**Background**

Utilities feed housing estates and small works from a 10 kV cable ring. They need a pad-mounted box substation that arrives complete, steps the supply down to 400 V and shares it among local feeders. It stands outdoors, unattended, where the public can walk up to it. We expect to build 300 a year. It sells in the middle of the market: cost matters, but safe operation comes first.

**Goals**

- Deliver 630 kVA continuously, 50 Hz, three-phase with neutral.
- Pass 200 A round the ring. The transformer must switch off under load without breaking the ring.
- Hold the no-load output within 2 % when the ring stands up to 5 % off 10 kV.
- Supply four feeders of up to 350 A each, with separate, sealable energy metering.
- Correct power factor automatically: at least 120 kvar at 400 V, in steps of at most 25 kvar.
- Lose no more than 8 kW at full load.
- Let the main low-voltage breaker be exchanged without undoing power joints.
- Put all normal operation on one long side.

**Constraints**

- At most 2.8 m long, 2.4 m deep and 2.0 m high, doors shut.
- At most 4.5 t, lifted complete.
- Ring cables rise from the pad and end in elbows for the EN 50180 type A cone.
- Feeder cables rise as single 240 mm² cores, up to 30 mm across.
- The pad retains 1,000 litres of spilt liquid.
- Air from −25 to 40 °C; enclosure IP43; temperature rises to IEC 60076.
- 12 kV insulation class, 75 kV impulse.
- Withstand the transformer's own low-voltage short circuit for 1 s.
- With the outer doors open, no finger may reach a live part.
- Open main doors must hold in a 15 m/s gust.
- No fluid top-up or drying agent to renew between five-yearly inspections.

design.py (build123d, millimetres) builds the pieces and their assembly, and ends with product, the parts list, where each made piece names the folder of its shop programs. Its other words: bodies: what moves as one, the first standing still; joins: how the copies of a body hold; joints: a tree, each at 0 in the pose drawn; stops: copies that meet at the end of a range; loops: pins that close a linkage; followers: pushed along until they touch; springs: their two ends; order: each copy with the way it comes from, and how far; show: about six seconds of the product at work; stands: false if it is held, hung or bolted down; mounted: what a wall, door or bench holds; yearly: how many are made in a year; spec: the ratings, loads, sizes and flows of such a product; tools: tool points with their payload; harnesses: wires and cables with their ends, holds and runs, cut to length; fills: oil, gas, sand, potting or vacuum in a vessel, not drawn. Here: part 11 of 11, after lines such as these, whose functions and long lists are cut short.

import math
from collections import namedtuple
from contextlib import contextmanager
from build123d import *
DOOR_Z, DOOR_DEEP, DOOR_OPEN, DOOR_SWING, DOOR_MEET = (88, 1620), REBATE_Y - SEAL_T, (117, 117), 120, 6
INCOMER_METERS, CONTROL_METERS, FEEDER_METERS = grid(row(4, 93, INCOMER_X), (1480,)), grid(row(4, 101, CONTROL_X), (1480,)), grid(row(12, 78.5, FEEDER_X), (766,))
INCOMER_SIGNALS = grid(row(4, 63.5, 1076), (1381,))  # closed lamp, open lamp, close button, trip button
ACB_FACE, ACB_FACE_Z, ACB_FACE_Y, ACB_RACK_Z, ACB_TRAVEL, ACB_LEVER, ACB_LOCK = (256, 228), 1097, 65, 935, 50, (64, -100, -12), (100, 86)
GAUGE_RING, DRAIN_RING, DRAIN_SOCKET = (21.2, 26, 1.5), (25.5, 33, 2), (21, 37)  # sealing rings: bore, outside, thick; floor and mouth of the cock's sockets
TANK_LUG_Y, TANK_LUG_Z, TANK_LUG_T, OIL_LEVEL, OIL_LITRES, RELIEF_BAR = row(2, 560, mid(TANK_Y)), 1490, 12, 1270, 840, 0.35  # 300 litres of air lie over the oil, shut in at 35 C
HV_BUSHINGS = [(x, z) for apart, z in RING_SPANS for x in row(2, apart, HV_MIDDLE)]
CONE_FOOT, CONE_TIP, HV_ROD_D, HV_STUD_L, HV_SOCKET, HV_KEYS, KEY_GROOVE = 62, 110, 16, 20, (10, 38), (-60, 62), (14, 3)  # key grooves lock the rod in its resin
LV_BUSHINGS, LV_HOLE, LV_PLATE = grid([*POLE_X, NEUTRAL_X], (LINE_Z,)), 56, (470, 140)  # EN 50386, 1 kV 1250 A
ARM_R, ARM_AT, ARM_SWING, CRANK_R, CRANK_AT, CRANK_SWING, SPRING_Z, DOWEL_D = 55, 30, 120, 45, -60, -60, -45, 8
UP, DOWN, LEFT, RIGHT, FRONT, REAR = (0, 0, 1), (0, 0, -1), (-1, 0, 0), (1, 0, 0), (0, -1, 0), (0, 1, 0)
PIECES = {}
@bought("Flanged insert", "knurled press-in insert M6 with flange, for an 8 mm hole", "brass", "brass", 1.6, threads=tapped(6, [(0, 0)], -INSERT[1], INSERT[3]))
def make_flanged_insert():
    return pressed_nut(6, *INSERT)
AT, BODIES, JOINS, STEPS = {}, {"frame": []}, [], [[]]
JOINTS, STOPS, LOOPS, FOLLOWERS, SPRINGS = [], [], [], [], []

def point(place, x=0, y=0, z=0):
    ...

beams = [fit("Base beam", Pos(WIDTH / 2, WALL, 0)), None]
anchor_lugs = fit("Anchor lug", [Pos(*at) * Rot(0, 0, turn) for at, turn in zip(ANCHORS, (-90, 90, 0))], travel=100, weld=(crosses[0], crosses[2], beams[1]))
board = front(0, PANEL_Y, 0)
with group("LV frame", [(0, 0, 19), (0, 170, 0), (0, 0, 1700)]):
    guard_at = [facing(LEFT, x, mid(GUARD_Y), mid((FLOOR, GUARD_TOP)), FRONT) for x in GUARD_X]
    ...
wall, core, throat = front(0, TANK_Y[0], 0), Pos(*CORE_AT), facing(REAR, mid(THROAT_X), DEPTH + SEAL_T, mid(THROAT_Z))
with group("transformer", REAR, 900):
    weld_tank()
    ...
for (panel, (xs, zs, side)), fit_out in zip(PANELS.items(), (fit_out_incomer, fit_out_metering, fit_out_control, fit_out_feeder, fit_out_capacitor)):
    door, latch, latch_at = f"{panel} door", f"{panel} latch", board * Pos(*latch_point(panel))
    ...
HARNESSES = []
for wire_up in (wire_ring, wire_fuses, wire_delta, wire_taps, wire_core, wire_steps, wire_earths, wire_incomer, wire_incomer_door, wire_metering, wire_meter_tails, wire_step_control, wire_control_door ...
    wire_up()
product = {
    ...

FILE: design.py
    "pieces": PIECES,
    "bodies": BODIES,
    "joins": JOINS,
    "joints": JOINTS,
    "stops": STOPS,
    "loops": LOOPS,
    "followers": FOLLOWERS,
    "springs": SPRINGS,
    "order": STEPS[0],
    "harnesses": HARNESSES,
    "fills": [{"in": "Tank floor-1", "of": "mineral oil", "litres": OIL_LITRES}],
    "stands": False,
    "mounted": ["Base beam-1", "Base beam-2", "Base tail beam-1", *anchor_lugs],  # the beams lie on the pad; anchors go through the lugs and the tail beam
    "show": [
        {"move": {"charging lever": 60, "isolator handle": 90, "voltmeter selector": 90, "feeder 1": 30, "feeder 3": 30}, "seconds": 0.7},
        {"move": {"charging lever": 0, "isolator handle": 0, "air breaker": ACB_TRAVEL, "feeder latch": 90, "capacitor latch": 90, "metering latch": 90}, "seconds": 0.6},
        {"move": {"feeder door": 85, "capacitor door": 85, "metering door": 85}, "seconds": 1.2},
        {"move": {"feeder door": 0, "capacitor door": 0, "metering door": 0, "air breaker": 0, "HV lock flap": -90}, "seconds": 1},
        {"move": {"feeder latch": 0, "capacitor latch": 0, "metering latch": 0, "left door": -DOOR_OPEN[0], "LV lock": 90, "HV lock handle": 90}, "seconds": 1},
        {"move": {"HV lock": 90}, "seconds": 0.3},
        {"move": {"right door": -DOOR_OPEN[1], "HV door": 110}, "seconds": 1},
        {"move": {"load switch": CRANK_AT + 180 - ARM_AT, "LV lock": 0}, "seconds": 0.6},
        {"move": {"load switch": ARM_SWING, "switch rotor": CRANK_SWING}, "seconds": 0.2},
        {"move": {"bayonet L2": 150}, "seconds": 0.6}],
    "spec": {
        "size": [2500, None, 1750],
        "grams": 3350000,
        "volts": 10000, "amps": 36.4, "hz": 50, "ka": 20, "bil_kv": 75, "watts_lost": 7010, "cooling": "ONAN", "ip": "IP43", "hot": {"Heater-1": 85},
        "loads": [{"in": "Tank shell-1", "bar": RELIEF_BAR}],
        "flows": [{"of": "oil", "bar": RELIEF_BAR, "in": point(filler, z=5), "out": point(drain_at, z=DRAIN_SOCKET[0] - 2), "open": {"drain valve": 90}, "shut": {"drain valve": 0}, "bore": 24}],
        "mates": [
            ["HV bushing-1", "cone A", point(wall, *HV_BUSHINGS[0], CONE_FOOT), list(FRONT)],
            ["Tank front-1", "bushing well", point(wall, *HV_BUSHINGS[0]), list(FRONT)],
            ["LV outer porcelain-1", "bushing 1/1250", point(wall, *LV_BUSHINGS[0]), list(REAR)],
            ["LV bushing plate-1", "tank hole 1/1250", point(wall, *LV_BUSHINGS[0]), list(FRONT)],
            ["Bushing flag-1", "bar end 60"],
            ["Incoming link-1", "bar end 60"],
            ["Feeder tail-1", "bar end 30"],
            ["Incomer door-1", "cutout 72", point(board, *INCOMER_METERS[0]), list(FRONT)],
            ["Meter case-1", "meter 72"],
            ["Incomer door-1", "22 mm hole", point(board, *INCOMER_SIGNALS[0]), list(FRONT)],
            ["Red lamp-1", "22 mm device"],
            ["DIN rail-1", "DIN rail"],
            ["Step breaker-1", "DIN foot"],
            ["Incomer CT-1", "CT window 60"]],
        "swap": {"pull": list(FRONT), "grip": "Air breaker-1", "release": "racking crank", "live": False, "tools": True},
    },
}
